University robotics groups need a pair of powered robot legs for gait research and teaching. Students must be able to see how each joint works, load the hips with their own equipment, and practise slow walking in which the weight is always over a foot. The product is the lower body of a biped robot: a pelvis, two legs and two feet. It has no upper body.

It is used indoors on dry, hard floors, for a few hours a day. A cut in power must not make it collapse on a student's hands. It must know its pose when it is switched on, without a homing movement.

The laboratory's cabinet is given. It supplies 24 V at up to 600 W through a tether, with a separate 24 V logic supply, a CAN bus and a latching stop button.

This is a middle-priced product: departments compare prices, but accept a fair one for a machine that can be repaired. The maker is a small machine builder with its own workshop. It can call on the usual suppliers of machining, sheet metal, castings, mouldings, printed parts, electronics and catalogue drive parts.

| Need | Target or limit |
|---|---|
| Yearly volume | 20 |
| Powered axes | 12, six in each leg |
| Standing height | at most 950 mm |
| Hip joint above the floor | at least 600 mm |
| Mass without payload | at most 8.5 kg |
| Payload on the pelvis | 2 kg, also on one leg with its knee bent 30° |
| Hip swing | 35° forward, 25° back |
| Hip roll | 15° each way |
| Hip turn | 12° in, 25° out |
| Knee bend | 70° |
| Ankle pitch | 15° toe up, 30° toe down |
| Ankle roll | 15° each way |
| Speed of every joint | at least 10°/s |
| Power off | holds its pose; stands on a 3° slope |

---

## What standing on one leg asks

I allow 6.5 kg at first sizing. The pieces add up to about 7.4 kg, so I load the joints with 7.4 kg plus the 2 kg payload: 9.4 kg, or 92 N.

- **Hip roll.** Both legs lean 6.5° to bring the weight over one sole. The lifted leg (3.1 kg) then hangs about 170 mm from the standing hip, and pelvis and payload (3.3 kg) at 68.5 mm: 9.81 × (3.1 × 0.170 + 3.3 × 0.0685) = 7.4 N m.
- **Knee at 30°.** The 8.1 kg above it act up to 120 mm behind it: 9.5 N m.
- **Ankle.** The robot tips over its toe at 92 N × 81 mm = 7.5 N m, and over a sole's side at 92 N × 38 mm = 3.5 N m.
- **Power off.** All twelve joints must hold by themselves.

## Joints that hold without brakes

| Drive | At these loads | Verdict |
|---|---|---|
| Geared motor on each axis | the knee needs another 32:1 after a 0.3 N m gearmotor, and a brake | mass and cost at every joint |
| Ball screw | strong and quick, but runs back | also needs a brake |
| Trapezoidal screw, 4 mm lead | lead angle 10° | runs back |
| Trapezoidal screw, 2 mm lead | lead angle 5.2°, friction angle 5.9° at a friction of 0.1 | holds by 0.7°, which slippery grease could use up |
| Trapezoidal screw, 1.5 mm lead | lead angle 3.8° | chosen: holds by 2.1° |

One gearmotor, 22 mm across and 44 mm long, serves all twelve axes: 24 V, 0.3 N m at 540 rpm. On a Tr8 × 1.5 screw it gives 13.5 mm/s and, held to nine tenths of its rated current, 0.27 N m / (3.625 mm × tan 9.68°) = 437 N. I estimate that 370 N reach the link after the guides' friction. The drivers allow 1.4 times this for short peaks.

## Two axes through one point

At hip and ankle, pitch and roll must cross. One drive for each axis in series would put the second motor on the cross, the foot or the hip's turning disc. Instead, two screws stand side by side on the leg and push two links. Together they pitch the joint; against each other they roll it. Both motors stay on the plate and share the load.

With the leg straight, the ankle's links act 53 mm from its axis: 2 × 370 N × 53 mm = 39 N m. The hip's act at 32 mm and give 24 N m. The knee has one screw, on a lever of 48 mm. The levers change with the angle:

| Axis | Needed | Rated torque at the worst angle |
|---|---|---|
| Hip roll | 7.4 N m | 9 N m |
| Knee | 9.5 N m | 12 N m |
| Ankle pitch | 7.5 N m | 37 N m |

Hip roll then takes up to 82% of the two screws' force, which leaves about 3 N m for hip pitch where its lever is shortest: enough for the 6.4 kg on that hip up to 48 mm before or behind it.

Each joint is a steel cross between two forks, with 6 mm trunnions in PTFE bushes. Each link is one turned piece with a 10 mm ball at each end. No closed socket passes over such a ball, so slotted caps go on from the side.

## Turning the leg under a shallow pelvis

A bevel pair would run back and needs axes that meet. A worm locks, here by 1.7° (lead angle 4.4°, friction angle 6.1° at a friction of 0.1), and lets its shaft pass beside the upright one. Spur gears of 24 and 52 teeth and a 30:1 worm make 65:1, so the leg turns at 540 × 6 / 65 = 50°/s. The motor lies above the box. Its current is held to 0.57 A to spare the worm wheel's teeth.

Each gearbox is a length of rectangular tube, which gives four bearing walls without a weld. A pin in a slot stops the turn just past its range.

## A leg on one plate

Two plates with spacers would be stiffer sideways, but would shut in the drives. One 6.35 mm plate carries drives on both faces, in view and within reach. Its weakest section is the thigh's tongue across the knee pin's hole: even the hip's full 7.4 N m / (11.5 × 6.35² / 6 mm³) = 96 MPa, against about 275 for the alloy. But walking repeats the load, the hole's edge raises the stress, and the alloy endures only about 97 MPa for long: fatigue there is to be worked out. The price is flex: the thigh bends sideways by up to about 1° on one leg.

Screw thrust tips the supports. At the ankle, 612 N at 14.3 mm from the plate pulls about 1.8 kN on one M4, over half the support's 10 mm height. At the hip the screw stands 25.8 mm out, and the same foot would pull 3.2 kN, too near the bolt's preload of some 4 kN. So the hip's thrust support has a 26 mm tall foot with two bolts.

The legs are copies, not mirror images, so their pieces are common. Only the yaw boxes are handed.

## Making twenty a year

No mould or casting pattern pays at this volume.

| Pieces | Material | Process | What it asks of the shape |
|---|---|---|---|
| Leg plates, feet, hip discs | 6061-T6 | laser-cut, then drilled and milled | flat outlines; pads milled only where joints grip |
| Supports, clevises, lugs | 6061-T6 | milled | 3 mm or larger inside corners where a cutter turns |
| Forks, nut blocks | 7075-T6 | milled | bores reamed in line |
| Beam, yaw boxes, motor brackets | 6061-T6 | sawn from bar, tube and angle, then machined | stock sections |
| Rods, ball links, yaw and worm shafts | 42CrMo4 | turned; rods and worm shafts ground | round, most with cross holes |
| Crosses, trunnions, knee pins | stainless 303 | milled or turned | non-magnetic beside the encoders |
| Ball sockets and caps | phosphor bronze | turned | seat and register cut together |
| Spur gears | C45 | turned, hobbed | plain hubs |
| Covers | 5052-H32 | laser-cut; one bent | flat, or a single bend |
| Driver trays | ASA | printed | sloped wall, no supports |

Gearmotors, screws with nuts, worm pairs, bearings, bushes, couplings, encoders and fasteners are bought.

## Knowing the pose, and wires across moving joints

An absolute magnetic encoder on each of the twelve axes gives the pose at switch-on. A six-channel driver board on each thigh keeps the motor cables short. Only one 7 mm bus cable for each leg then crosses from the pelvis, beside the yaw motor's cable and encoder leads. Cables cross joints in slack loops, most of them held on both sides. A clamp behind the pelvis keeps pulls on the tether off its socket.

## Building and mending it

1. Build each screw unit on the bench, with its supports, nut block and rod.
2. Dowel and bolt the units to the plates, then fit the motors.
3. Build the universal joints, and fix them to the plates through clevises.
4. Hang the shank, with its foot, on the knee pin.
5. Fit the driver boards and covers.
6. Fix the yaw boxes to the beam, hang the legs, and close the hips' ball sockets. Shims, peeled to size, set the play of every socket.

Dowels let a unit return to its place. The two ankle units share their bolts, as do the two hip units, so each pair comes loose together.

## Check against the brief

| Target | Verdict |
|---|---|
| 20 a year, middle price | suited to the processes; price not shown until it is costed |
| 12 axes | met |
| Height 950 mm | met: 854 mm, over the yaw motors' pinions |
| Hip at 600 mm | met: 719 mm |
| Mass 8.5 kg | met by estimate: about 7.4 kg, to be weighed |
| 2 kg, one leg, knee at 30° | met on static torque at hip roll, knee and ankle; not shown at hip pitch, where the load's distance from the hip is to be worked out; walking to be tested |
| Hip swing 35° / 25° | met: 40° / 30° |
| Hip roll 15° each way | outward met: 20°. Inward missed for one leg alone: it meets the other at about 4.5°, as only 57 mm part the feet. 15° would put the hips 80 + 719 × sin 15° = 266 mm apart and ask more than hip roll's 9 N m, so the buyer must say whether 15° will do with that leg swung 25° forward. Its foot then passes 719 × sin 25° = 304 mm ahead of the other, which is 160 mm long; that the legs clear above the feet is to be checked |
| Hip turn 12° / 25° | met: 15° / 30° |
| Knee 70° | met: 80° |
| Ankle pitch 15° / 30° | met: 20° / 35° |
| Ankle roll 15° | met: 20° |
| 10°/s | to be timed: the slowest is ankle pitch, about 10.5°/s at its longest lever |
| 24 V, 600 W | met: 13.7 A peak, 330 W. The hub board passes on the logic supply and CAN; the stop button cuts only the motors' supply |
| Holds its pose unpowered | to be tested: slippery grease eats into the 2.1° between friction and lead angle, of which a 2 mm lead would leave only 0.7°. The yaw worms have 1.7°. A leg that creeps even so needs brakes |
| Stands on a 3° slope | met by estimate: it tips backward at about 5°, or 4° with payload centred on the beam; a tilt test is to confirm it |
| A few hours a day | not shown: motor heat, and wear of nuts and worm wheels, need an endurance test |

Trade-offs, open wherever I name a change, a sum or a test:

- The controller must keep the legs apart: work out from the encoders where both stand, and refuse a move that would make them touch. Its software isn't in the model yet.
- The robot can't balance in a full crouch: with the knee at 80° and the ankle 20° toe up, the hip lies about 200 mm behind the ankle, well past the heel. An overhead frame with a slack line to the beam must catch any fall; its load, on two M4 threads in the beam's top, is to be worked out.
- Equipment is screwed to four M4 threads in the beam's top, 44 mm by 26 mm apart, as a plain beam would leave only straps. It must keep clear of the fall line's two threads between them, and needs spacers if it is wider than the 54 mm between the yaw boxes.
- If a leg jams, the hip screws could put about 60 N m into yaw bearings 42 mm apart, or 1.4 kN each. That is above their static rating, so larger bearings or a lower current limit at the hip must put it right. The controller must also cut the hip's motors when they are told to move and its encoders don't follow; whether it does so in time is to be tested.
- Screws and gears are open, and need clean floors and regular grease. Keeping fingers out of them is missed: clear guards have to be shaped round the travelling nut blocks and the cables' slack loops, and given places to fix them. Their mass comes off the 1.1 kg in hand.

Open points, none of them in the model that follows:

- Holding up its release: the screws' and yaw worms' holding test, the speed test, the jam test and yaw bearings, the fall line's load, guards, costing, weighing, the walking, tilt and endurance tests, hip pitch's load, the knee hole's fatigue, the controller's software, inward roll's clearance and the buyer's answer on it.

design.py (build123d, millimetres) builds the pieces and their assembly, and ends with product, the parts list, where each made piece names the folder of its shop programs. Its other words: bodies: what moves as one, the first standing still; joins: how the copies of a body hold; joints: a tree, each at 0 in the pose drawn; loops: pins that close a linkage; couples: gears, screws, belts and cables; cables: drawn only; order: each copy with the way it comes from, and how far; show: about six seconds of the product at work; carries: the load of its use; yearly: how many are made in a year; spec: the ratings, loads, sizes and flows of such a product; drives: what moves each axis; balances: it walks, flies, swims or balances. Part 1 of 3:

FILE: design.py
"""Twelve-axis biped lower body: two plate-frame legs driven by lead screws, worm-driven hip yaw, a pelvis beam."""

from collections import defaultdict
from math import acos, atan, cos, degrees, pi, radians, sin, sqrt, tan

from build123d import *


X, Y, Z = Vector(1, 0, 0), Vector(0, 1, 0), Vector(0, 0, 1)
BOTH = (1, -1)
LOW = (Align.CENTER, Align.CENTER, Align.MIN)
HIGH = (Align.CENTER, Align.CENTER, Align.MAX)

# ---- Shop sizes
lead_in = 0.3
corner_r = 3  # inside corners that an end mill leaves
play, tight = 0.05, 0.01  # tight: by how much the seat of a bearing or bush is reamed under size
end_play = 0.1  # along a pivot
clear = {2: 2.4, 2.5: 2.9, 3: 3.4, 4: 4.5}
sink = {2: 4.6, 2.5: 5.7, 3: 6.8}
dowel_d, dowel_depth, pin_d, blind_depth = 3, 6, 2, 5

# ---- Skeleton of a leg: x from the leg's middle plane, y from the hip centre (front is -y), z from the floor
leg_spacing = 137
plate_t, sole_t, fork_len = 6.35, 1, 35
shank_len, thigh_len = 342, 335
ankle_y, knee_y = -41, -26
face_x = plate_t / 2
foot_z = sole_t + plate_t
ankle_z = foot_z + fork_len
knee_z = ankle_z + shank_len
hip_z = knee_z + thigh_len
disc_z = hip_z + fork_len
tongue_t, pad_margin, pad_r = 5.9, 1.5, 4  # a plate is milled to this thickness where a clevis or the knee's straps grip it

# ---- Bearings. Flanged ball bearings: bore, outside, width, flange, flange width
F686, F606, F698, F6801 = (6, 13, 5, 15, 1.1), (6, 17, 6, 19, 1.2), (8, 19, 6, 22, 1.5), (12, 21, 5, 23, 1.1)
# The screws' thrust ball bearings, F5-12M: bore, outside, height
THRUST, thrust_split = (5, 12, 4), 2.8  # the shaft washer is drawn with the balls
# Steel-backed PTFE bushes, for what rocks or slides: bore, outside, length, and flange and flange width if they have one
CROSS_BUSH, KNEE_BUSH = (6, 8, 4, 12, 1), (10, 12, 6, 18, 1)
RAIL_BUSH, SCREW_BUSH, LINK_BUSH = (6, 8, 10), (5, 7, 4), (6, 8, 5)
ROD_BUSH = (7.94, 9.53, 6.35)  # 5/16 x 3/8 x 1/4 inch

# ---- Universal joint: a fork's pins lie along its x, its tang points to -z
fork_in, fork_out, fork_w = 11, 17, 16
fork_tip, fork_throat, fork_back = 7.5, 16.5, 20.5
tip_r, tip_chamfer = 6, 2.5  # the tips clear the other fork at full pitch and full roll together
fork_seat, fork_recess = 14, 12.5
tang_w, tang_bolt, seam_w = 15, 28.5, 1.2
tang_pin_d, tang_pins = 2.5, (-5.5, 5.5)  # a spring pin on each side of the bolt keeps the fork from turning about it
cross_half, cross_flat, cross_t = 10.7, 10, 10
pivot_d, pivot_len, pivot_thread, pivot_head, pivot_head_h, pivot_key, pivot_key_depth = CROSS_BUSH[0], 7.25, 5.5, 10, 1.75, 2.5, 2.8
pivot_at = fork_seat + CROSS_BUSH[4] + end_play
lug_t, lug_base, lug_w, lug_out, lug_r = 4, 2.5, 23, 19, 5.5
lug_screws, lug_pin = [(15.3, 8), (15.3, -8)], (15.3, 0)
clevis_w, clevis_from, clevis_to, window_w, window_to, plate_edge = 20, 23.2, 70, 12, 42, 46
edge_room = 0.5  # the slot's floor stands clear of the plate's cut edge
clevis_floor = plate_edge - edge_room
clevis_slot, clevis_bolts = tongue_t + play, (53, 65)
clevis_dowels = [(6, -50.5), (-6, -65.5)]  # through both cheeks and the plate: they place the plate and carry the links' force

# ---- Joint encoders: a magnet in the end of each axis, and a sensor over it
encoder_d, encoder_h, magnet_d, magnet_h, magnet_sunk = 8, 3, 4, 2, 0.5
holder_w, holder_h, holder_len, holder_window = 14, 5.5, 13, 6
holder_screws = [(-4, -9.5), (4, -9.5)]
carrier_d, carrier_h = 6, 4  # a brass cup keeps the yaw magnet off its steel shaft, which would short the field

# ---- Ball links
ball_d, ball_flat, link_d, neck_r = 10, 4.85, 3, 0.5
socket_r, shim_t = (ball_d + play) / 2, 0.3  # the laminated shim under each cap is peeled to leave the ball 0.025 to 0.05 of end play
cap_d, cap_t, cap_screw_r, cap_slot, shim_d = 20, 2.8, 7.1, 3.6, 18.2
skirt_bore, skirt_h, skirt_play = 18.4, 1.3, 0.03  # the cap's skirt centres it on its cup or seat; its screws only clamp
register_r = (skirt_bore - skirt_play) / 2
cup_flange, cup_len = 3.3, 11
seat_d, seat_flange, seat_h, seat_screw_r, spigot_d, spigot_h = 28, 2, 5.5, 11.7, 8, 2
hip_link_len, ankle_link_len = 59, 47
hip_seat, ankle_seat = (16, -46), (19.5, 21)

# ---- Gearmotor: z = 0 is the gearhead's face, and the shaft points to -z
motor_d, motor_len, gearhead_len = 22, 44, 22
pilot_d, pilot_h, motor_screw_r = 12, 1.5, 9
shaft_d, shaft_len, shaft_flat = 4, 13, 1.5

# ---- Screw drives: (x, y) of screw and rod, heights of the supports' middles
screw_d, screw_lead, journal_d = 8, 1.5, THRUST[0]
rod_d, rod_stud, rod_thread, rod_pass, rail_d = ROD_BUSH[0], 5, 5.5, 9.5, RAIL_BUSH[0]
support_t, support_half, thrust_sunk, lock_nut_h = 10, 8.5, 3, 5
thrust_out = THRUST[2] - thrust_sunk
motor_gap, coupling_d, coupling_len, coupling_hub = 25, 10, 15, 5
coupling_from = thrust_out + lock_nut_h + 0.3  # above its support
set_screws = (coupling_hub / 2, coupling_len - coupling_hub / 2)
nut_d, nut_collar, boss_d, boss_h, arm_t, arm_end = 12, 2, 15, 11, 8, 12
ear_len, ear_screw, slit_w = 9.5, 6.5, 0.8  # past the rod, a nut block's arm is slit and screwed shut at 1.1 N m
ankle_screw, ankle_rod, ankle_supports = (17.5, -14), (17.5, 9.5), (144, 243)
hip_screw, hip_rod, hip_supports = (29, -25), (13.5, -25), (517, 626)
knee_screw, knee_rod, knee_support = (17.5, 12), (17.5, 28), 517
long_rod, long_rod_pin, knee_rod_len, knee_rod_pin, knee_screw_len = 202, 113, 122, 37, 83
# What the joints' ranges ask of each nut, with pitch and roll at their ends together; 2 mm of screw are left beyond each end.
ankle_stroke, hip_stroke, knee_stroke = [-23.7, 46.4], [-39.3, 19.1], [0, 66.6]
ankle_reach, hip_reach, knee_reach = ankle_rod[1] - ankle_screw[1], hip_screw[0] - hip_rod[0], knee_rod[1] - knee_screw[1]
ankle_dowels, hip_dowels, knee_dowels = (-4, 24), (-6, 6), (-4, 17)  # along y from the screw
ankle_bolt, hip_bolt, knee_bolt, hip_foot_t = 14.5, 15, 9, 7.5
heel_t, heel_w, heel_h, heel_bolt_z = 12, 9, 26, 9  # the tall foot of the hip support that takes the screw's thrust
heel_bolts = [(support_half + heel_w / 2, side * heel_bolt_z) for side in BOTH]
rod_wall, rail_wall = 7, 5.5  # from a rod's axis to the side of its support
angle_t, angle_leg, shelf_r = 3.175, 31.75, 11.5
bracket_w, bracket_t, hanging_leg = 35, 2.7, 16.5  # the ankle's bracket is milled inside, where the motor stands
bracket_screws = [(-14, 3.5), (-14, 22.5), (14, 13)]  # staggered, so that brackets can stand back to back
hanging_screws = [(-8, -8.2), (8, -13)]
ankle_motor_z = ankle_supports[1] + support_t / 2 + motor_gap
hip_motor_z = hip_supports[0] - support_t / 2 - motor_gap
knee_motor_z = knee_support + support_t / 2 + motor_gap

# ---- Knee
strap_t, strap_w, strap_drop, strap_relief = plate_t, 22, 45, 1.3
strap_bolts = [(y, z) for y in (-6.5, 6.5) for z in (-34, -41)]
strap_dowels = [(0, -34), (0, -41)]
knee_pin_d, knee_pin_thread, knee_cap_d, knee_cap_t = 14, 11, 15, 2.8
strap_out = tongue_t / 2 + strap_t
knee_collar, knee_out, knee_in = tongue_t / 2 + strap_relief - KNEE_BUSH[4] - play, strap_out + 0.3, strap_out - 0.2
knee_link_len, knee_link_w, knee_link_t, post_at, post_d, post_spigot = 42, 12, LINK_BUSH[2], (10, 349), 10, 7
post_stud, post_len, post_seat, post_tapped, post_drilled = 6, 14, 5.9, 4, 5.1  # a nut behind the plate draws the post's shoulder tight at 4.5 N m
post_relief_d, post_relief, POST_WASHER = 4.7, 1.85, (6.4, 12, 1.6)  # ISO 7089 M6
eye_t, eye_r, eye_neck, eye_spigot_d, eye_spigot, eye_pin = 9, 5.5, 13, 6, 6.5, 3.8
eye_z = post_at[1] + sqrt(knee_link_len**2 - (knee_rod[1] - post_at[0]) ** 2)
knee_link_x = knee_rod[0] - eye_t / 2 - end_play - knee_link_t
pivot_pilot = pivot_len - knee_link_t - end_play
rail_back, rail_foot_z, rail_foot_t, rail_dowel, rail_depth, rail_boss = 12, 423, 8, -8, 5, 13  # the rail that takes the link's side load off the knee's screw
rail_y, rail_z = knee_screw[1] - rail_back, rail_foot_z + rail_foot_t / 2 - rail_depth
rail_len = knee_support + support_t / 2 - rail_z

# ---- Plates, foot, disc and cover
shank_front, shank_rear, shank_top, shank_toe = -42, 18, 355, 22
shank_slot, shank_slot_w = (165, 217), 16
thigh_half, thigh_neck, thigh_shoulder, thigh_bottom, tongue_rear = 37.5, 15, 646, 370, -12
foot_w, foot_l, foot_r, foot_front = 80, 160, 20, 83
foot_skin, foot_pockets = 2, [(19.5, -50, 54, 29), (25, 14, 64, 18)]  # lighten the foot from below, on each side: x, y, length and width
disc_w, disc_reach = 63, 39
cover_w, cover_t, cover_r, cover_y, cover_bottom, cover_lip = 76, 1.9, 3, -41, 437, 8
cover_top = hip_supports[0] + support_t / 2
cover_screws = (448, 468)
thigh_hole, thigh_hole_d = (13.5, 550), 5
thigh_pocket, pocket_len, pocket_w, pocket_depth = (15, 609), 54, 22, 4  # lightens the plate under the driver board
cable_hole, cable_hole_d = (-12, 447), 16  # wide enough for a motor's plug
tie_wall, tie_tab, tie_tab_t = 1.2, 4.2, 1.6  # cable ties on screw mounts
motor_cable, encoder_lead, bus_cable, tether = 3, 1.5, 7, 9  # diameters
ankle_tie, yaw_tie, knee_tie, hip_tie = 3, 4.6, 6.4, 10  # the bundles that they are drawn tight round
shank_ties, thigh_tie, box_tie_x, clevis_tie = [(8, 334), (-29, 200)], (33, 580), -12.5, (6, -59)  # their screws
# A bar on the thigh squeezes the leads that run down from the driver board; each channel has its y from and to, and its depth
bar_z, bar_w, bar_t, bar_screws, bar_end = 456, 8, 4.5, (8, 33), 3
bar_channels = [(11, 17, encoder_lead - 0.2), (17, 30, motor_cable - 0.4)]

# ---- Yaw box: the yaw axis is its z, the worm lies outboard along y
box_d, box_h, box_t, box_wall_from = 82.55, 47.625, 4.7625, -17
yaw_flange_d, yaw_flange_t, yaw_neck_d, yaw_neck_h, yaw_screw_r, yaw_seat_d = 36, 4, 15.5, 14.5, 13.5, 10
box_z = disc_z + plate_t + yaw_flange_t + yaw_neck_h + box_h / 2
room_y, room_z = box_d / 2 - box_t, box_h / 2 - box_t
spot_depth = 0.5  # the bearings' flanges lie on spot faces, not on the tube's raw inside
seat_y, seat_z = room_y + spot_depth, room_z + spot_depth
notch_w, notch_len, notch_z = 3.2, 6, -7  # in the front wall's inboard edge
yaw_range, stop_d, stop_len, stop_r, stop_slot = [-15, 30], 5, 28, 23, 6  # a pin on the disc, in a slot of the floor, ends the yaw just past its range
worm_m, worm_d, worm_len, worm_hub, wheel_teeth, wheel_w, wheel_hub, wheel_pin = 0.8, 10.4, 22, 6, 30, 6, 14.5, -10
wheel_rim = 0.3  # by which the wheel's rims stand over its throat
worm_x = (worm_d + worm_m * wheel_teeth) / 2
worm_angle = degrees(atan(worm_m / worm_d))
spur_m, pinion_teeth, gear_teeth, spur_w, backlash = 1, 24, 52, 4.5, 0.08
spur_gap = spur_m * (pinion_teeth + gear_teeth) / 2
spur_y = box_d / 2 + plate_t + 0.5
gear_hub, gear_hub_len, pinion_hub, pinion_hub_len = 12, 6, 10, 5
gear_recess = (44, 3)  # lightens the spur gear from behind
worm_shaft_d, clip_groove, clip_t = 6, 4, 0.7
worm_shaft_from, worm_shaft_to = -box_d / 2 + 0.5, spur_y + spur_w
clip_ys = (-seat_y + F686[4] + play, seat_y - F606[4] - play - clip_t)
lid_d, lid_t, lid_screw_r, lid_dimple, top_screw_r, top_recess = 30, 2.5, 9.5, (8, 0.3), 12.2, (19.5, 0.5)
mount_w, mount_t, mount_from, mount_step, mount_screw_z, mount_screw_x = 25, 3, 11.5, 24.5, 16, 8
yaw_motor_y = box_d / 2 + plate_t - mount_t
beam_len, beam_d, beam_h = 105, 38.1, 19.05
beam_screws = [(x, y) for x in (39, 47.5) for y in (-13, 13)]
beam_dowels = [(43, -9), (43, 9)]
beam_bore = 14  # along the middle, which carries next to nothing
payload_screws = [(x, y) for x in (-22, 0, 22) for y in (-13, 13)]  # M4 threads in the beam's top: the outer four for equipment, the middle two for the fall line

# ---- Boards
board_t = 1.6
driver_size, driver_at, driver_post, leg_socket_y = (156, 46), (19, 568), 6, -5
driver_corners, driver_middle = [(x, y) for x in (-74, 74) for y in (-19, 13)], (8, 0)
driver_holes = driver_corners + [driver_middle]
motor_socket_xs = (-45, -25.5, -6, 22, 41.5, 61)
encoder_sockets = [(x, y) for x in (-72.5, -63) for y in (-11.5, -5, 1.5)]
hub_size, hub_post, hub_boss, hub_cover_t, hub_mouth = (64, 29), 10, 9, 1.52, 48
housing_h, housing_roof, housing_wall, housing_front = 17, 1.5, 2, 3  # the hub's housing, behind the beam
housing_screws = [(-16, 6), (16, 6)]
hub_room = (hub_size[0] + 2, hub_size[1] + 2)
hub_holes = [(x, y) for x in (-28, 28) for y in (-10.5, 10.5)]
hub_socket_xs = (-16, 0, 16)
hub_y, hub_z = beam_d / 2 + housing_front + hub_room[1] / 2, hub_cover_t + hub_post + board_t
motor_socket, leg_socket, tether_socket = (17.9, 7.6, 4.8), (12.65, 9.9, 7.4), (15.65, 9.9, 7.4)  # JST PH 8, Micro-Fit 6 and 8
encoder_socket = (7.9, 6, 4.5)  # JST PH 3, upright
plug_in, plug_out, plug_grip, socket_peg = 5, 6, 0.04, 4.6

# ---- The hub's cable clamp: a saddle behind the plugs and a bar under it, split at the cables' height
grip_y, grip_len, grip_t, grip_wall, grip_screws = 38, 10, 6.5, 3, (-8.5, 8.5)
grip_z = hub_z - board_t - leg_socket[2] / 2
grip_grooves = [(x, 7.938, bus_cable / 2 - 0.25) if x else (x, 9.525, tether / 2 - 0.3) for x in hub_socket_xs]  # x, diameter, depth in each half

# ---- The driver board's tray and cover: x and y are the board's, z = 0 lies on the thigh plate
tray_len, tray_front, tray_rear, tray_slope, tray_r = 160, -25, 43.5, 13, 3
tray_wall, tray_rear_wall, tray_window, tray_window_y = 1.5, 2, (136, 22), -4
tray_screws = [(x, y) for x in (-38, 38) for y in (-20, 11)]
cover_post, driver_cover_t = 18, 0.91
tray_h = driver_post + board_t + cover_post
tray_middle = (tray_front + tray_rear) / 2
# Notches in its end walls: which end, y of the middle, width, height of the floor
tray_notches = [(1, leg_socket_y, 13.6, 7.1), (-1, 23, 7, 9), (-1, -5, 17, tray_h - 3)]
tray_arch = (12, 11.5)  # width and height, over the hip support's foot and nut
knee_slot, knee_slot_z = 5, 3  # in the rear wall: the knee motor's cable is laid into it
vent_len, vent_w, vent_pitch, vent_count = 36, 2, 6, 20


def frame(origin, z_dir=Z, x_dir=None):
    return Location(Plane(origin, x_dir=x_dir, z_dir=z_dir))


def ring(r, count, start=0):
    return [(r * cos(radians(start + 360 * k / count)), r * sin(radians(start + 360 * k / count))) for k in range(count)]


def holes(mouths, out, d, depth, mouth_d=0):
    """Holes from mouths on a face that looks toward out; mouth_d is that of a 90 degree countersink or lead-in."""
    with Locations(*[frame(p, out) for p in mouths]):
        Cylinder(d / 2, depth, align=HIGH, mode=Mode.SUBTRACT)
        if mouth_d:
            Cone(d / 2, mouth_d / 2, (mouth_d - d) / 2, align=HIGH, mode=Mode.SUBTRACT)


def seats(mouths, out, d, depth, both=False):
    """Reamed holes with a lead-in, at both ends if both is set."""
    holes(mouths, out, d, depth, d + 2 * lead_in)
    if both:
        holes([Vector(p) - out * depth for p in mouths], -out, d, lead_in, d + 2 * lead_in)


def half_section(*points):
    """The sketch of a turned piece, from (radius, z) corners."""
    with BuildSketch(Plane.XZ) as sketch:
        Polygon(*points, align=None)
    return sketch.sketch


def corners_at(sketch, *points):
    return [sketch.vertices().sort_by_distance((*p, 0))[0] for p in points]


def tooth_outline(module, teeth, longer=0):
    """Involute teeth of 20 degrees, the first on +x."""
    pitch = module * teeth / 2
    base, root, tip = pitch * cos(radians(20)), pitch - 1.25 * module, pitch + module + longer
    involute = lambda r: tan(acos(base / r)) - acos(base / r)
    half = lambda r: (pi * module / 2 - backlash) / (2 * pitch) + involute(pitch) - involute(max(r, base))
    with BuildSketch() as sketch:
        with BuildLine():
            for k in range(teeth):
                at = lambda r, side, k=k: (r * cos(2 * pi * k / teeth + side * half(r)), r * sin(2 * pi * k / teeth + side * half(r)))
                ThreePointArc(at(root, -1), at(pitch, -1), at(tip, -1))
                Line(at(tip, -1), at(tip, 1))
                ThreePointArc(at(tip, 1), at(pitch, 1), at(root, 1))
                Line(at(root, 1), at(root, -1, (k + 1) % teeth))
        make_face()
    return sketch.sketch


# ================================================================ Foot, disc and plates
lug_holes = [(y, side * x) for side in BOTH for x, y in lug_screws]
lug_pins = [(lug_pin[1], side * lug_pin[0]) for side in BOTH]
seat_screws = ring(seat_screw_r, 4, 45)
cap_screws = ring(cap_screw_r, 2)
motor_screws = ring(motor_screw_r, 4, 45)
lid_screws = ring(lid_screw_r, 4, 45)
top_screws = ring(top_screw_r, 4, 45)
yaw_screws = ring(yaw_screw_r, 4, 45)


def joint_holes(ball_x, ball_y):
    """What foot and disc share: tapped holes and a pin hole for each of two lugs, and a pilot and tapped holes for each ball seat."""
    holes([(x, y, 0) for x, y in lug_holes], Z, 3, plate_t)
    holes([(x, y, 0) for x, y in lug_pins], Z, dowel_d, plate_t)
    seats([(side * ball_x, ball_y, 0) for side in BOTH], Z, spigot_d, plate_t)
    holes([(side * ball_x + x, ball_y + y, 0) for side in BOTH for x, y in seat_screws], Z, 2, plate_t)


def make_foot():
    with BuildPart() as part:
        with BuildSketch(), Locations((0, foot_l / 2 - foot_front)):
            RectangleRounded(foot_w, foot_l, foot_r)
        extrude(amount=-plate_t)
        with BuildSketch(Plane.XY.offset(-plate_t)):
            for x, y, length, width in foot_pockets:
                with Locations((x, y), (-x, y)):
                    SlotOverall(length, width, rotation=90)
        extrude(amount=plate_t - foot_skin, mode=Mode.SUBTRACT)
        joint_holes(ankle_seat[0], ankle_seat[1] - ankle_y)
    return part.part


def make_sole():
    with BuildPart() as part:
        with BuildSketch(), Locations((0, foot_l / 2 - foot_front)):
            RectangleRounded(foot_w - 4, foot_l - 4, foot_r - 2)
        extrude(amount=sole_t)
    return part.part


def make_hip_disc():
    """Drawn underside up."""
    with BuildPart() as part:
        with BuildSketch(), Locations((0, -disc_reach / 2)):
            SlotCenterToCenter(disc_reach, disc_w, rotation=90)
        extrude(amount=-plate_t)
        joint_holes(*hip_seat)
        seats([(0, 0, -plate_t)], -Z, spigot_d, plate_t)
        seats([(0, stop_r, -plate_t)], -Z, stop_d - 2 * tight, plate_t)
        holes([(x, y, 0) for x, y in yaw_screws], Z, 3, plate_t)
    return part.part


def on_plate(points):
    return [(face_x, y, z) for y, z in points]


shank_bottom, thigh_top = ankle_z + plate_edge, hip_z - plate_edge
shank_dowels = [(ankle_screw[1] + y, z) for z in ankle_supports for y in ankle_dowels]
shank_strap_dowels = [(knee_y + y, knee_z + z) for y, z in strap_dowels]
shank_tapped = [(ankle_screw[1] + side * y, ankle_motor_z + z) for side in BOTH for y, z in bracket_screws]
thigh_dowels = [(hip_screw[1] + y, z) for z in hip_supports for y in hip_dowels] + [(knee_screw[1] + y, knee_support) for y in knee_dowels]
thigh_dowels += [(rail_y + rail_dowel, rail_foot_z)]
thigh_tapped = [(hip_screw[1] - side * y, hip_motor_z - z) for side in BOTH for y, z in hanging_screws]
thigh_tapped += [(knee_screw[1] + y, knee_motor_z + z) for y, z in hanging_screws]
hip_bolts, hip_heel_bolts = [(hip_screw[1] + hip_bolt, hip_supports[1])], [(hip_screw[1] + y, hip_supports[0] + z) for y, z in heel_bolts]
driver_posts = [(driver_at[0] + y, driver_at[1] + x) for x, y in driver_holes + tray_screws]
ankle_clevis_dowels, hip_clevis_dowels = [(ankle_y - y, ankle_z - z) for y, z in clevis_dowels], [(y, hip_z + z) for y, z in clevis_dowels]
# Milled pads: y of the middle, z of the plate's edge, and the width and length of what grips there.
ankle_pad, hip_pad = (ankle_y, shank_bottom, clevis_w, clevis_to - plate_edge), (0, thigh_top, clevis_w, clevis_to - plate_edge)
strap_pad = (knee_y, shank_top, strap_w, shank_top - knee_z + strap_drop)


def mill_pads(*pads):
    for side in BOTH:
        with BuildSketch(Plane.YZ.offset(side * face_x)) as sketch:
            for y, z, width, length in pads:
                with Locations((y, z)):
                    RectangleRounded(width + 2 * pad_margin, 2 * (length + pad_margin), pad_r)
        extrude(sketch.sketch, face_x - tongue_t / 2, dir=X * -side, mode=Mode.SUBTRACT)


def make_shank_plate():
    with BuildPart() as part:
        with BuildSketch(Plane.YZ) as outline:
            Polygon((ankle_y - shank_toe, shank_bottom), (ankle_y + shank_toe, shank_bottom), (shank_rear, 139), (shank_rear, shank_top),
                    (shank_front, shank_top), (shank_front, 123), (ankle_y - shank_toe, 104), align=None)
            fillet(corners_at(outline, (shank_front, shank_top), (shank_rear, shank_top)), 7)
            fillet(corners_at(outline, (shank_front, 123)), 4)
            with Locations((ankle_screw[1], sum(shank_slot) / 2)):
                SlotCenterToCenter(shank_slot[1] - shank_slot[0], shank_slot_w, rotation=90, mode=Mode.SUBTRACT)
        extrude(amount=face_x, both=True)
        mill_pads(ankle_pad, strap_pad)
        seats(on_plate(shank_dowels), X, dowel_d, plate_t)
        seats([(tongue_t / 2, y, z) for y, z in shank_strap_dowels + ankle_clevis_dowels], X, dowel_d, plate_t)
        seats(on_plate([post_at]), X, post_spigot, plate_t)
        holes(on_plate(shank_tapped), X, 3, plate_t)
        holes(on_plate((knee_y + y, knee_z + z) for y, z in strap_bolts), X, clear[3], plate_t)
        holes(on_plate((ankle_screw[1] + ankle_bolt, z) for z in ankle_supports), X, clear[4], plate_t)
        holes(on_plate((ankle_y, ankle_z + z) for z in clevis_bolts), X, clear[4], plate_t)
        holes([(-face_x, y, z) for y, z in shank_ties], -X, 2.5, blind_depth)
    return part.part


def make_thigh_plate():
    with BuildPart() as part:
        with BuildSketch(Plane.YZ) as outline:
            Polygon((-thigh_half, thigh_bottom), (tongue_rear, thigh_bottom), (tongue_rear, 400), (thigh_half, 443), (thigh_half, thigh_shoulder),
                    (thigh_neck, thigh_top), (-thigh_neck, thigh_top), (-thigh_half, thigh_shoulder), (-thigh_half, 484), (cover_y, 478),
                    (cover_y, cover_bottom + 2), (-thigh_half, cover_bottom - 4), align=None)
            fillet(corners_at(outline, (-thigh_half, thigh_bottom), (tongue_rear, thigh_bottom)), 8)
            fillet(corners_at(outline, (tongue_rear, 400)), 4)
            with Locations((-thigh_half, cover_top + cover_t / 2)):
                SlotOverall(12, cover_t + 1, mode=Mode.SUBTRACT)  # takes the cover's lip
        extrude(amount=face_x, both=True)
        mill_pads(hip_pad)
        with BuildSketch(Plane.YZ.offset(-face_x)), Locations(thigh_pocket):
            SlotOverall(pocket_len, pocket_w, rotation=90)
        extrude(amount=pocket_depth, mode=Mode.SUBTRACT)
        seats(on_plate(thigh_dowels), X, dowel_d, plate_t)
        seats([(tongue_t / 2, y, z) for y, z in hip_clevis_dowels], X, dowel_d, plate_t)
        seats(on_plate([(knee_y, knee_z)]), X, knee_pin_d, plate_t)
        holes(on_plate(thigh_tapped), X, 3, plate_t)
        holes(on_plate(hip_bolts + hip_heel_bolts + [(knee_screw[1] + knee_bolt, knee_support), (rail_y, rail_foot_z)]), X, clear[4], plate_t)
        holes(on_plate((0, hip_z - z) for z in clevis_bolts), X, clear[4], plate_t)
        holes(on_plate([cable_hole]), X, cable_hole_d, plate_t)
        holes(on_plate([thigh_hole]), X, thigh_hole_d, plate_t)
        holes(on_plate([thigh_tie]), X, 2.5, blind_depth)
        holes([(-face_x, y, z) for y, z in driver_posts + [(y, bar_z) for y in bar_screws]], -X, 2.5, blind_depth)
        holes([(0, cover_y, z) for z in cover_screws], -Y, 3, 9)
    return part.part


def make_thigh_cover():
    with BuildPart() as part:
        with BuildSketch(Plane.YZ) as section:
            Polygon((cover_y, cover_bottom), (cover_y, cover_top), (cover_y + cover_lip, cover_top), (cover_y + cover_lip, cover_top + cover_t),
                    (cover_y - cover_t, cover_top + cover_t), (cover_y - cover_t, cover_bottom), align=None)
            fillet(corners_at(section, (cover_y - cover_t, cover_top + cover_t)), cover_r + cover_t)
            fillet(corners_at(section, (cover_y, cover_top)), cover_r)
        extrude(amount=cover_w / 2, both=True)
        holes([(0, cover_y - cover_t, z) for z in cover_screws], -Y, clear[3], cover_t)
    return part.part


# ================================================================ Universal joints
def make_fork():
    with BuildPart() as part:
        with BuildSketch(Plane.XZ) as outline:
            half = [(tang_w / 2, -fork_len), (tang_w / 2, -fork_back), (fork_out, -fork_back), (fork_out, fork_tip), (fork_in, fork_tip), (fork_in, -fork_throat)]
            Polygon(*half, *[(-x, z) for x, z in reversed(half)], align=None)
            fillet(corners_at(outline, *[(side * x, z) for side in BOTH for x, z in (half[1], half[5])]), corner_r)
            fillet(corners_at(outline, *[(side * fork_out, -fork_back) for side in BOTH]), 6)
            chamfer(corners_at(outline, *[(side * fork_out, fork_tip) for side in BOTH]), tip_chamfer)
            chamfer(corners_at(outline, *[(side * tang_w / 2, -fork_len) for side in BOTH]), 0.5)
        extrude(amount=fork_w / 2, both=True)
        with BuildSketch(Plane.YZ) as side_view:
            with Locations((0, fork_tip)):
                Rectangle(fork_w, fork_tip + fork_len, align=(Align.CENTER, Align.MAX))
            fillet(side_view.vertices().group_by(Axis.Y)[-1], tip_r)
        extrude(amount=fork_out, both=True, mode=Mode.INTERSECT)
        for side in BOTH:
            holes([X * side * fork_out], X * side, fork_recess, fork_out - fork_seat)
            seats([X * side * fork_seat], X * side, CROSS_BUSH[1] - tight, fork_seat - fork_in)
            with BuildSketch(Plane.XZ.offset(side * fork_w / 2)), Locations((0, -fork_len)):
                SlotOverall(2 * (fork_len - fork_back), seam_w, rotation=90)
            extrude(amount=0.4, both=True, mode=Mode.SUBTRACT)
        holes([(tang_w / 2, 0, -tang_bolt)], X, 4, tang_w)
        holes([(tang_w / 2, y, -tang_bolt) for y in tang_pins], X, tang_pin_d, tang_w)
        holes([(-fork_out, y, z) for y, z in holder_screws], -X, 2, fork_out - fork_in)
    return part.part


def make_cross():
    with BuildPart() as part:
        with BuildSketch() as outline:
            Rectangle(2 * cross_half, 2 * cross_half)
            chamfer(outline.vertices(), cross_half - cross_flat / 2)
        extrude(amount=cross_t / 2, both=True)
        for way in (X, -X, Y, -Y):
            seats([way * cross_half], way, pivot_d, cross_half - pivot_at + pivot_len)
        for way in (X, Y):
            holes([way * cross_half], way, 4, 2 * cross_half)
    return part.part


def make_pivot_screw():
    """A shoulder screw with a flat head: the trunnion of a cross, and the pin of a knee link. z = 0 is the head's underside."""
    r, end = pivot_d / 2 - 0.005, -pivot_len - pivot_thread
    with BuildPart() as part:
        revolve(half_section((0, end), (1.5, end), (2, end + 0.5), (2, -pivot_len - 1.4), (1.55, -pivot_len - 1.1), (1.55, -pivot_len), (r - 0.2, -pivot_len),
                             (r, 0.2 - pivot_len), (r, 0), (pivot_head / 2, 0), (pivot_head / 2, pivot_head_h - lead_in),
                             (pivot_head / 2 - lead_in, pivot_head_h), (0, pivot_head_h)), Axis.Z)
        holes([Z * pivot_head_h], Z, magnet_d + 2 * play, magnet_sunk)
        holes([Z * pivot_head_h], Z, pivot_key, pivot_key_depth + 1)
        with BuildSketch(Plane.XY.offset(pivot_head_h)):
            RegularPolygon(pivot_key / 2, 6, major_radius=False)
        extrude(amount=-pivot_key_depth, mode=Mode.SUBTRACT)
    return part.part


def make_fork_lug():
    """z = 0 stands on the foot or the disc; two of them hold a fork's tang."""
    bolt_z = fork_len - tang_bolt
    with BuildPart() as part:
        with BuildSketch(Plane.YZ.offset(tang_w / 2)) as upright:
            Polygon((-lug_w / 2, 0), (lug_w / 2, 0), (lug_w / 2, lug_base), (4, bolt_z + lug_r), (-4, bolt_z + lug_r), (-lug_w / 2, lug_base), align=None)
            fillet(upright.vertices().group_by(Axis.Y)[-1], lug_r)
        extrude(amount=lug_t)
        with Locations((tang_w / 2, 0, 0)):
            Box(lug_out - tang_w / 2, lug_w, lug_base, align=(Align.MIN, Align.CENTER, Align.MIN))
        holes([(tang_w / 2 + lug_t, 0, bolt_z)], X, clear[4], lug_t)
        holes([(tang_w / 2 + lug_t, y, bolt_z) for y in tang_pins], X, tang_pin_d, lug_t)
        holes([(x, y, lug_base) for x, y in lug_screws], Z, clear[3], lug_base)
        holes([(*lug_pin, lug_base)], Z, dowel_d, lug_base)
    return part.part


def make_clevis():
    """Joins a fork's tang to a leg plate; it shares the fork's origin."""
    with BuildPart() as part:
        with BuildSketch(Plane.XZ):
            half = [(clevis_w / 2, -clevis_to), (clevis_w / 2, -clevis_from), (tang_w / 2 + play + lead_in, -clevis_from), (tang_w / 2 + play, -clevis_from - lead_in),
                    (tang_w / 2 + play, -fork_len), (window_w / 2, -fork_len), (window_w / 2, -window_to)]
            slot = [(clevis_slot / 2 + lead_in, -clevis_to), (clevis_slot / 2, lead_in - clevis_to), (clevis_slot / 2, -clevis_floor)]
            Polygon(*half, *[(-x, z) for x, z in half[::-1] + slot], *slot[::-1], align=None)
        extrude(amount=clevis_w / 2, both=True)
        holes([(clevis_w / 2, 0, -tang_bolt)], X, clear[4], clevis_w)
        holes([(clevis_w / 2, y, -tang_bolt) for y in tang_pins], X, tang_pin_d, clevis_w)
        holes([(clevis_w / 2, 0, -z) for z in clevis_bolts], X, clear[4], clevis_w / 2)
        holes([(0, 0, -z) for z in clevis_bolts], X, 4, clevis_w / 2)
        seats([(clevis_w / 2, y, z) for y, z in clevis_dowels], X, dowel_d, clevis_w)
        holes([(-clevis_w / 2, *clevis_tie)], -X, 2.5, blind_depth)  # for a cable tie
    return part.part


def make_encoder_holder():
    """z = 0 lies on a fork's cheek or a knee strap; the joint's axis is its z."""
    with BuildPart() as part:
        with BuildSketch() as outline:
            Circle(holder_w / 2)
            Rectangle(holder_w, holder_len, align=(Align.CENTER, Align.MAX))
            fillet(outline.vertices().group_by(Axis.Y)[0], 2)
        extrude(amount=holder_h)
        holes([Z * holder_h], Z, holder_window, holder_h)
        seats([Z * holder_h], Z, encoder_d + 2 * play, encoder_h)
        holes([(x, y, holder_h) for x, y in holder_screws], Z, clear[2], holder_h, sink[2])
    return part.part


def make_magnet_carrier():
    """z = 0 lies on the floor of the yaw shaft's pocket."""
    r = (carrier_d - play) / 2
    with BuildPart() as part:
        revolve(half_section((0, 0), (r - lead_in, 0), (r, lead_in), (r, carrier_h), (0, carrier_h)), Axis.Z)
        holes([Z * carrier_h], Z, magnet_d + 2 * play, magnet_h)
    return part.part


# ================================================================ Ball links: the ball's centre is each socket piece's origin
def make_ball_cap():
    """Its slot passes the link's neck."""
    with BuildPart() as part:
        revolve(half_section((0, 0), (skirt_bore / 2, 0), (skirt_bore / 2, -skirt_h), (cap_d / 2, -skirt_h), (cap_d / 2, cap_t - 0.2), (cap_d / 2 - 0.2, cap_t), (0, cap_t)), Axis.Z)
        Sphere(socket_r, mode=Mode.SUBTRACT)
        with Locations(Z * -skirt_h):
            Box(cap_slot, cap_d, skirt_h + cap_t, align=(Align.CENTER, Align.MIN, Align.MIN), mode=Mode.SUBTRACT)
        holes([(x, y, cap_t) for x, y in cap_screws], Z, clear[2], cap_t)
    return part.part


def make_ball_shim():
    with BuildPart() as part:
        Cylinder(shim_d / 2, shim_t, align=HIGH)
        holes([Z * 0], Z, ball_d + 0.3, shim_t)
        holes([(x, y, 0) for x, y in cap_screws], Z, clear[2], shim_t)
    return part.part


def make_ball_cup():
    with BuildPart() as part:
        with BuildSketch(Plane.XZ):
            with BuildLine():
                Polyline((4.2, -cup_len), (0, -cup_len), (0, -shim_t), (register_r - lead_in, -shim_t), (register_r, -shim_t - lead_in), (register_r, -cup_flange), (6, -cup_flange))
                RadiusArc((6, -cup_flange), (4.2, -cup_len), 20)
            make_face()
        revolve(axis=Axis.Z)
        Sphere(socket_r, mode=Mode.SUBTRACT)
        holes([Z * 0], Z, rod_stud, cup_len)
        holes([(x, y, 0) for x, y in cap_screws], Z, 2, cup_flange)
    return part.part


def make_ball_seat():
    r, end = spigot_d / 2 - 0.02, -seat_h - spigot_h
    with BuildPart() as part:
        revolve(half_section((0, -shim_t), (0, end), (r - lead_in, end), (r, end + lead_in), (r, -seat_h), (seat_d / 2, -seat_h), (seat_d / 2, seat_flange - seat_h),
                             (register_r, seat_flange - seat_h), (register_r, -shim_t - lead_in), (register_r - lead_in, -shim_t)), Axis.Z)
        Sphere(socket_r, mode=Mode.SUBTRACT)
        holes([Z * 0], Z, 3.3, -end)  # grease pocket
        holes([(x, y, 0) for x, y in cap_screws], Z, 2, seat_h)
        holes([(x, y, seat_flange - seat_h) for x, y in seat_screws], Z, clear[2], seat_flange)
    return part.part


def link_rod(length):
    """Shank and balls in one piece; length lies between the balls' centres."""
    with BuildPart() as part:
        with BuildSketch(Plane.XZ) as section:
            Rectangle(link_d, length, align=(Align.CENTER, Align.MIN))
            with Locations((0, 0), (0, length)):
                Circle(ball_d / 2)
            fillet([v for v in section.vertices() if abs(v.X - link_d / 2) < tight], neck_r)
            with Locations((0, -ball_flat)):
                Rectangle(ball_d, length + 2 * ball_flat, align=Align.MIN, mode=Mode.INTERSECT)
        revolve(axis=Axis.Z)
    return part.part


def make_hip_link():
    return link_rod(hip_link_len)


def make_ankle_link():
    return link_rod(ankle_link_len)


# ================================================================ Screw drives: the screw is each piece's z, the plate lies toward -x
def support_bores(wall_x, rod, dowels):
    """A bush for the screw between two recesses, which hold thrust bearings in the support at the motor; a bush for the rod."""
    for side in BOTH:
        seats([Z * side * support_t / 2], Z * side, THRUST[1] + 2 * play, thrust_sunk)
    seats([Z * SCREW_BUSH[2] / 2], Z, SCREW_BUSH[1] - tight, SCREW_BUSH[2], both=True)
    seats([(*rod, support_t / 2)], Z, ROD_BUSH[1] - tight, support_t, both=True)
    seats([(wall_x, y, 0) for y in dowels], -X, dowel_d, dowel_depth)


def ankle_support(tapped):
    wall_x, tail_x, tail_y = face_x - ankle_screw[0], rod_wall, ankle_reach + rod_wall
    with BuildPart() as part:
        with BuildSketch() as outline:
            Polygon((wall_x, -support_half), (support_half, -support_half), (support_half, support_half - 2), (tail_x, support_half + 0.5), (tail_x, tail_y), (wall_x, tail_y), align=None)
            fillet(corners_at(outline, (tail_x, support_half + 0.5)), corner_r)
        extrude(amount=support_t / 2, both=True)
        support_bores(wall_x, (0, ankle_reach), ankle_dowels)
        if tapped:
            holes([(wall_x, ankle_bolt, 0)], -X, 4, 13)
        else:
            holes([(wall_x, ankle_bolt, 0)], -X, clear[4], tail_x - wall_x)
    return part.part


def make_ankle_support_tapped():
    return ankle_support(True)


def make_ankle_support_drilled():
    return ankle_support(False)


def make_hip_support():
    wall_x = face_x - hip_screw[0]
    foot_x, foot_y = wall_x + hip_foot_t, hip_bolt + 5
    with BuildPart() as part:
        with BuildSketch() as outline:
            Polygon((wall_x, -support_half), (support_half, -support_half), (support_half, support_half), (foot_x, support_half), (foot_x, foot_y), (wall_x, foot_y), align=None)
            fillet(corners_at(outline, (foot_x, support_half)), corner_r)
        extrude(amount=support_t / 2, both=True)
        support_bores(wall_x, (-hip_reach, 0), hip_dowels)
        holes([(wall_x, hip_bolt, 0)], -X, clear[4], hip_foot_t)
    return part.part


def make_hip_thrust_support():
    """Its tall foot has a bolt above and one below the screw's thrust."""
    wall_x = face_x - hip_screw[0]
    heel_x, heel_y = wall_x + heel_t, support_half + heel_w
    with BuildPart() as part:
        with BuildSketch() as outline:
            Polygon((wall_x, -support_half), (support_half, -support_half), (support_half, support_half), (heel_x, support_half), (heel_x, heel_y), (wall_x, heel_y), align=None)
            fillet(corners_at(outline, (heel_x, support_half)), 4.2)
        extrude(amount=support_t / 2, both=True)
        with Locations((wall_x, support_half, 0)):
            Box(heel_t, heel_w, heel_h, align=(Align.MIN, Align.MIN, Align.CENTER))
        support_bores(wall_x, (-hip_reach, 0), hip_dowels)
        holes([(wall_x, y, z) for y, z in heel_bolts], -X, clear[4], heel_t)
    return part.part


def make_knee_support():
    wall_x = face_x - knee_screw[0]
    with BuildPart() as part:
        with BuildSketch(), Locations((wall_x, -rail_back - rail_wall)):
            Rectangle(support_half - wall_x, rail_wall + rail_back + knee_reach + rod_wall, align=Align.MIN)
        extrude(amount=support_t / 2, both=True)
        support_bores(wall_x, (0, knee_reach), knee_dowels)
        seats([(0, -rail_back, support_t / 2)], Z, rail_d - 2 * tight, support_t, both=True)
        holes([(wall_x, knee_bolt, 0)], -X, 4, 10)
    return part.part


def make_rail_foot():
    """The rail is its z."""
    wall_x = face_x - knee_screw[0]
    with BuildPart() as part:
        with BuildSketch(), Locations((wall_x, rail_dowel - 4)):
            Rectangle(rail_wall - wall_x, 5 + 4 - rail_dowel, align=Align.MIN)
        extrude(amount=rail_foot_t / 2, both=True)
        seats([Z * rail_foot_t / 2], Z, rail_d, rail_depth + 0.8)
        seats([(wall_x, rail_dowel, 0)], -X, dowel_d, dowel_depth)
        holes([(wall_x, 0, 0)], -X, 4, 9)
    return part.part


def nut_block(reach, on_rail=False):
    """A boss for the nut, and an arm along y that is clamped on the rod; a cross pin sets its place and backs up the clamp."""
    with BuildPart() as part:
        with BuildSketch() as arm:
            Rectangle(arm_end, reach + ear_len, align=(Align.CENTER, Align.MIN))
            fillet(arm.vertices().group_by(Axis.Y)[-1], 1)
        extrude(amount=arm_t / 2, both=True)
        if on_rail:
            with BuildSketch(), Locations((0, -rail_back / 2)):
                SlotCenterToCenter(rail_back, rail_boss, rotation=90)
            extrude(amount=boss_h / 2, both=True)
            seats([(0, -rail_back, boss_h / 2)], Z, RAIL_BUSH[1] - tight, boss_h)
        Cylinder(boss_d / 2, boss_h)
        holes([Z * boss_h / 2], Z, nut_d, boss_h)
        seats([(0, reach, arm_t / 2)], Z, rod_d, arm_t, both=True)
        seats([(arm_end / 2, reach, 0)], X, pin_d, arm_end)
        holes([(arm_end / 2, reach + ear_screw, 0)], X, clear[3], arm_end / 2)
        holes([(0, reach + ear_screw, 0)], X, 3, arm_end / 2)
        with Locations(Y * reach):
            Box(slit_w, ear_len, arm_t, align=(Align.CENTER, Align.MIN, Align.CENTER), mode=Mode.SUBTRACT)
    return part.part


def make_ankle_nut_block():
    return nut_block(ankle_reach)


def make_hip_nut_block():
    return nut_block(hip_reach)


def make_knee_nut_block():
    return nut_block(knee_reach, on_rail=True)


rod_r = (rod_d - play) / 2
stud_relief_d, stud_relief = 3.9, 1.3


def make_guide_rod():
    """z = 0 is the shoulder of the stud, which the ball cup is screwed tight against."""
    r, stud, neck = rod_r, rod_stud / 2, stud_relief_d / 2
    with BuildPart() as part:
        revolve(half_section((0, -rod_thread), (stud - 0.6, -rod_thread), (stud, 0.6 - rod_thread), (stud, -stud_relief - 0.3), (neck, -stud_relief), (neck, 0),
                             (r, 0), (r, long_rod - 0.5), (r - 0.5, long_rod), (0, long_rod)), Axis.Z)
        holes([(r, 0, long_rod_pin)], X, pin_d, rod_d)
    return part.part


def make_knee_rod():
    """z = 0 is the shoulder of the spigot that is pressed into the eye. Both cross holes are drilled in one jig, which squares the eye to the nut block."""
    r, spigot = rod_r, eye_spigot_d / 2 + tight
    with BuildPart() as part:
        revolve(half_section((0, -eye_spigot), (spigot - lead_in, -eye_spigot), (spigot, lead_in - eye_spigot), (spigot, 0), (r, 0), (r, knee_rod_len - 0.5), (r - 0.5, knee_rod_len), (0, knee_rod_len)), Axis.Z)
        fillet(part.edges().filter_by(GeomType.CIRCLE).filter_by_position(Axis.Z, 0, 0).sort_by(SortBy.RADIUS)[0], 0.4)
        holes([(r, 0, z) for z in (-eye_pin, knee_rod_pin)], X, pin_d, rod_d)
    return part.part


def motor_shelf(wall_x):
    """The shelf of a motor bracket; the motor stands on z = 0."""
    with BuildSketch() as sketch:
        Circle(shelf_r)
        Rectangle(-wall_x, 2 * shelf_r, align=(Align.MAX, Align.CENTER))
    return sketch.sketch


def make_ankle_motor_bracket():
    wall_x = face_x - ankle_screw[0]
    with BuildPart() as part:
        extrude(motor_shelf(wall_x), -bracket_t)
        with Locations((wall_x, 0, -bracket_t)):
            Box(bracket_t, bracket_w, angle_leg, align=(Align.MIN, Align.CENTER, Align.MIN))
        seats([Z * 0], Z, pilot_d, bracket_t)
        holes([(x, y, 0) for x, y in motor_screws], Z, clear[2], bracket_t)
        holes([(wall_x, y, z) for y, z in bracket_screws], -X, clear[3], bracket_t)
    return part.part


def hanging_bracket(wall_x, rod_x=0):
    """Its leg points away from the motor, beside the coupling."""
    with BuildPart() as part:
        extrude(motor_shelf(wall_x), -angle_t)
        with Locations((wall_x, 0, 0)):
            Box(angle_t, 2 * shelf_r, hanging_leg, align=(Align.MIN, Align.CENTER, Align.MAX))
        seats([Z * 0], Z, pilot_d, angle_t)
        holes([(x, y, 0) for x, y in motor_screws], Z, clear[2], angle_t)
        holes([(wall_x, y, z) for y, z in hanging_screws], -X, clear[3], angle_t)
        if rod_x:
            holes([(rod_x, 0, 0)], Z, rod_pass, angle_t)
    return part.part


def make_hip_motor_bracket():
    return hanging_bracket(face_x - hip_screw[0], -hip_reach)


def make_knee_motor_bracket():
    return hanging_bracket(face_x - knee_screw[0])


# ================================================================ Knee
def knee_strap(tapped):
    """z = 0 lies on the shank plate; the knee axis is its z."""
    with BuildPart() as part:
        with BuildSketch():
            Circle(strap_w / 2)
            Rectangle(strap_w, strap_drop, align=(Align.CENTER, Align.MAX))
        extrude(amount=strap_t)
        with Locations((0, shank_top - knee_z, 0)):
            Box(strap_w, strap_drop, strap_relief, align=(Align.CENTER, Align.MIN, Align.MIN), mode=Mode.SUBTRACT)  # takes the bush's flange
        seats([Z * strap_relief], -Z, KNEE_BUSH[1] - tight, strap_t)
        seats([(x, y, 0) for x, y in strap_dowels], -Z, dowel_d, strap_t)
        holes([(x, y, strap_t) for x, y in strap_bolts], Z, 3 if tapped else clear[3], strap_t)
        if tapped:
            holes([(x, y, strap_t) for x, y in holder_screws], Z, 2, strap_t)
    return part.part


def make_knee_strap_drilled():
    return knee_strap(False)


def make_knee_strap_tapped():
    return knee_strap(True)


def make_knee_pin():
    """Its collar is pressed into the thigh and locates the shank between the bushes' flanges. One end takes the cap, the other the encoder's magnet."""
    r, journal = knee_pin_d / 2 + 2 * tight, KNEE_BUSH[0] / 2 - 0.005
    half = lambda end: [(r, knee_collar - lead_in), (r - lead_in, knee_collar), (journal, knee_collar), (journal, end - lead_in), (journal - lead_in, end), (0, end)]
    with BuildPart() as part:
        revolve(half_section(*half(knee_out), *[(x, -z) for x, z in reversed(half(knee_in))]), Axis.Z)
        holes([Z * knee_out], Z, 3, knee_pin_thread)
        holes([Z * -knee_in], -Z, magnet_d + 2 * play, magnet_sunk)
    return part.part


def make_knee_cap():
    r = knee_cap_d / 2
    with BuildPart() as part:
        revolve(half_section((0, 0), (r, 0), (r, knee_cap_t - lead_in), (r - lead_in, knee_cap_t), (0, knee_cap_t)), Axis.Z)
        holes([Z * knee_cap_t], Z, clear[3], knee_cap_t, sink[3])
    return part.part


def make_knee_link():
    with BuildPart() as part:
        with BuildSketch(), Locations((knee_link_len / 2, 0)):
            SlotCenterToCenter(knee_link_len, knee_link_w)
        extrude(amount=knee_link_t)
        seats([(x, 0, knee_link_t) for x in (0, knee_link_len)], Z, LINK_BUSH[1] - tight, knee_link_t)
    return part.part


post_h = knee_link_x - face_x


def make_link_post():
    """z = 0 lies on the shank plate; its spigot locates it, and its stud takes the nut."""
    r, stud, neck, relief_end = post_spigot / 2 + tight, post_stud / 2, post_relief_d / 2, -post_seat - post_relief
    with BuildPart() as part:
        revolve(half_section((0, -post_len), (stud - 0.6, -post_len), (stud, 0.6 - post_len), (stud, relief_end), (neck, relief_end), (neck, -post_seat),
                             (r - lead_in, -post_seat), (r, lead_in - post_seat), (r, 0), (post_d / 2, 0), (post_d / 2, post_h), (0, post_h)), Axis.Z)
        seats([Z * post_h], Z, pivot_d, pivot_pilot)
        holes([Z * post_h], Z, 4, post_h + post_tapped)
        holes([Z * 0], Z, 3.3, post_drilled)
    return part.part

def make_rod_eye():
    """The link's pin is its z, the rod comes from +y."""
    with BuildPart() as part:
        with BuildSketch() as outline:
            Circle(eye_r)
            Rectangle(eye_t, eye_neck, align=(Align.CENTER, Align.MIN))
            fillet(corners_at(outline, *[(side * eye_t / 2, eye_r / 2) for side in BOTH]), 2 * corner_r)
        extrude(amount=eye_t / 2, both=True)
        seats([Z * eye_t / 2], Z, pivot_d, pivot_pilot)
        holes([Z * eye_t / 2], Z, 4, eye_t)
        holes([Y * eye_neck], Y, eye_spigot_d, eye_spigot + 0.7, eye_spigot_d + 1)
        holes([(0, eye_neck - eye_pin, eye_t / 2)], Z, pin_d, eye_t)
    return part.part


# ================================================================ Pelvis
BEARINGS = {"F6801": F6801, "F698": F698, "F686": F686, "F606": F606}


def box_bearings(side):
    """Each bearing, the middle of its flange's seat, and the way into the box: two for the yaw shaft, two for the worm's."""
    return [("F6801", Z * -seat_z, Z), ("F698", Z * seat_z, -Z), ("F686", Vector(side * worm_x, -seat_y), Y), ("F606", Vector(side * worm_x, seat_y), -Y)]


def yaw_box(side):
    """A length of rectangular tube; side is the way along x in which the worm lies."""
    with BuildPart() as part:
        with BuildSketch():
            Circle(box_d / 2)
            with Locations((side * (box_wall_from + box_d / 2) / 2, 0)):
                Rectangle(box_d / 2 - box_wall_from, box_d)
        extrude(amount=box_h / 2, both=True)
        Box(2 * box_d, 2 * room_y, 2 * room_z, mode=Mode.SUBTRACT)
        with Locations(*[(side * (box_wall_from - 15), end * (room_y + 4), 0) for end in BOTH]):
            Box(30, 10, box_h, mode=Mode.SUBTRACT)
        with BuildSketch(Plane.XZ.offset(box_d / 2)), Locations((side * box_wall_from, notch_z)):
            SlotOverall(2 * notch_len, notch_w)
        extrude(amount=-box_t, mode=Mode.SUBTRACT)
        with BuildSketch(Plane.XY.offset(-room_z)):
            SlotArc(CenterArc((0, 0), stop_r, 90 + side * yaw_range[0], side * (yaw_range[1] - yaw_range[0]), mode=Mode.PRIVATE), stop_slot)
        extrude(amount=-box_t, mode=Mode.SUBTRACT)
        for name, seat, inward in box_bearings(side):
            holes([seat + inward * spot_depth], inward, BEARINGS[name][3] + 1, spot_depth)
            seats([seat], inward, BEARINGS[name][1] - tight, box_t)
        holes([(x, y, box_h / 2) for x, y in top_screws], Z, 2, box_t)
        holes([(side * worm_x + x, -box_d / 2, z) for x, z in lid_screws], -Y, 2, box_t)
        holes([(side * worm_x + end * mount_screw_x, box_d / 2, mount_screw_z) for end in BOTH], Y, 3, box_t)
        seats([(side * worm_x, box_d / 2, mount_screw_z)], Y, pin_d, box_t)
        holes([(side * box_tie_x, box_d / 2, 0)], Y, 2.5, box_t)
        holes([(side * (x - leg_spacing / 2), y, -box_h / 2) for x, y in beam_screws], -Z, clear[4], box_t)
        seats([(side * (x - leg_spacing / 2), y, -box_h / 2) for x, y in beam_dowels], -Z, dowel_d, box_t)
    return part.part


def make_yaw_box_left():
    return yaw_box(1)


def make_yaw_box_right():
    return yaw_box(-1)


def cover_blank():
    return half_section((0, 0), (lid_d / 2, 0), (lid_d / 2, lid_t - lead_in), (lid_d / 2 - lead_in, lid_t), (0, lid_t))


def make_bearing_cover():
    with BuildPart() as part:
        revolve(cover_blank(), Axis.Z)
        holes([Z * lid_t], Z, *lid_dimple)
        holes([(x, y, lid_t) for x, y in lid_screws], Z, clear[2], lid_t, sink[2])
    return part.part


def make_top_cover():
    """Over the yaw shaft's upper bearing; it holds the yaw encoder."""
    with BuildPart() as part:
        revolve(cover_blank(), Axis.Z)
        holes([Z * 0], -Z, *top_recess)
        holes([Z * lid_t], Z, encoder_d + 2 * play, lid_t)
        holes([(x, y, lid_t) for x, y in top_screws], Z, clear[2], lid_t, sink[2] - 0.1)
    return part.part


def make_yaw_motor_mount():
    """z = 0 lies on the box's rear wall; the motor's axis is its z, and y points up."""
    with BuildPart() as part:
        with BuildSketch():
            Circle(mount_w / 2)
            Rectangle(mount_w, spur_gap - mount_from, align=(Align.CENTER, Align.MAX))
        extrude(amount=plate_t)
        with Locations((0, mount_step - spur_gap, 0)):
            Box(mount_w, 2 * mount_w, plate_t - mount_t, align=(Align.CENTER, Align.MIN, Align.MIN), mode=Mode.SUBTRACT)
        seats([Z * (plate_t - mount_t)], -Z, pilot_d, mount_t)
        seats([(0, mount_screw_z - spur_gap, 0)], -Z, pin_d, plate_t)
        holes([(x, y, plate_t) for x, y in motor_screws], Z, clear[2], mount_t, sink[2])
        holes([(side * mount_screw_x, mount_screw_z - spur_gap, plate_t) for side in BOTH], Z, clear[3], plate_t, sink[3])
    return part.part


def make_pinion():
    with BuildPart() as part:
        extrude(tooth_outline(spur_m, pinion_teeth), spur_w)
        Cylinder(pinion_hub / 2, spur_w + pinion_hub_len, align=LOW)
        seats([Z * 0], -Z, shaft_d, spur_w + pinion_hub_len)
        holes([(0, -pinion_hub / 2, spur_w + pinion_hub_len / 2)], -Y, 3, pinion_hub / 2)
    return part.part


def make_spur_gear():
    with BuildPart() as part:
        extrude(tooth_outline(spur_m, gear_teeth), spur_w)
        Cylinder(gear_hub / 2, gear_hub_len, align=HIGH)
        seats([Z * -gear_hub_len], -Z, worm_shaft_d, gear_hub_len + spur_w)
        holes([Z * spur_w], Z, *gear_recess)
        holes([(gear_hub / 2, 0, -gear_hub_len / 2)], X, pin_d, gear_hub)
    return part.part


worm_lead, worm_tip, worm_root = pi * worm_m, worm_d / 2 + worm_m, worm_d / 2 - 1.25 * worm_m
worm_floor = worm_lead / 2 + backlash - 2 * 1.25 * worm_m * tan(radians(20))
worm_hub_d = 2 * worm_root - 0.2
worm_pin = -(worm_len + worm_hub) / 2


def make_worm():
    """One right-hand start; its groove crosses +x at z = 0."""
    flank = lambda r: worm_floor / 2 + (r - worm_root) * tan(radians(20))
    out = worm_tip + 0.1
    with BuildPart() as groove:
        with BuildLine() as path:
            Helix(worm_lead, worm_lead, worm_d / 2)
        sweep(half_section((worm_root, -flank(worm_root)), (out, -flank(out)), (out, flank(out)), (worm_root, flank(worm_root))), path.line, is_frenet=True)
    with BuildPart() as part:
        Cylinder(worm_tip, worm_len, rotation=(0, 0, 90))
        for turn in range(-5, 5):
            with Locations(Z * turn * worm_lead):
                add(groove.part, mode=Mode.SUBTRACT)
        with Locations(Z * -worm_len / 2):
            Cylinder(worm_hub_d / 2, worm_hub, align=HIGH)
        seats([Z * (-worm_len / 2 - worm_hub)], -Z, worm_shaft_d, worm_len + worm_hub)
        holes([(worm_tip, 0, worm_pin)], X, pin_d, 2 * worm_tip)
    return part.part


wheel_foot = F6801[4] - seat_z + play


def make_worm_wheel():
    """Throated: tips and roots follow the worm. Its flanks are drawn as plain helices at the worm's lead angle"""
    twist = degrees(wheel_w * tan(radians(worm_angle)) / (worm_m * wheel_teeth / 2))
    start = tooth_outline(worm_m, wheel_teeth, wheel_rim).face().moved(Location((0, 0, -wheel_w / 2), (0, 0, -twist / 2)))
    with BuildPart() as part:
        add(Solid.extrude_linear_with_rotation(start, (0, 0, 0), Z * wheel_w, twist))
        with BuildSketch(Plane.XZ):
            Rectangle(worm_x - worm_d / 2, wheel_w, align=(Align.MIN, Align.CENTER))
            with Locations((worm_x, 0)):
                Circle(worm_tip + 0.2 * worm_m, mode=Mode.SUBTRACT)
        revolve(axis=Axis.Z)
        with BuildSketch(Plane.XZ), Locations((worm_x, 0)):
            Circle(worm_d / 2 - worm_m)
        revolve(axis=Axis.Z, mode=Mode.SUBTRACT)
        Cylinder(wheel_hub / 2, -wheel_foot, align=HIGH)
        seats([Z * wheel_foot], -Z, yaw_seat_d, wheel_w / 2 - wheel_foot)
        holes([(0, wheel_hub / 2, wheel_pin)], Y, dowel_d, wheel_hub)
    return part.part


def make_worm_shaft():
    """Its z is the box's y."""
    r = worm_shaft_d / 2
    with BuildPart() as part:
        with Locations(Z * worm_shaft_from):
            Cylinder(r, worm_shaft_to - worm_shaft_from, align=LOW)
        chamfer(part.edges().filter_by(GeomType.CIRCLE), 0.5)
        for y in clip_ys:
            low, high = y - play / 2, y + clip_t + play / 2
            revolve(half_section((clip_groove / 2, low), (r, low), (r, high), (clip_groove / 2, high)), Axis.Z, mode=Mode.SUBTRACT)
        holes([(r, 0, z) for z in (worm_pin, spur_y - gear_hub_len / 2)], X, pin_d, worm_shaft_d)
    return part.part


yaw_flange_z, yaw_top = disc_z + plate_t - box_z, box_h / 2 - 0.5
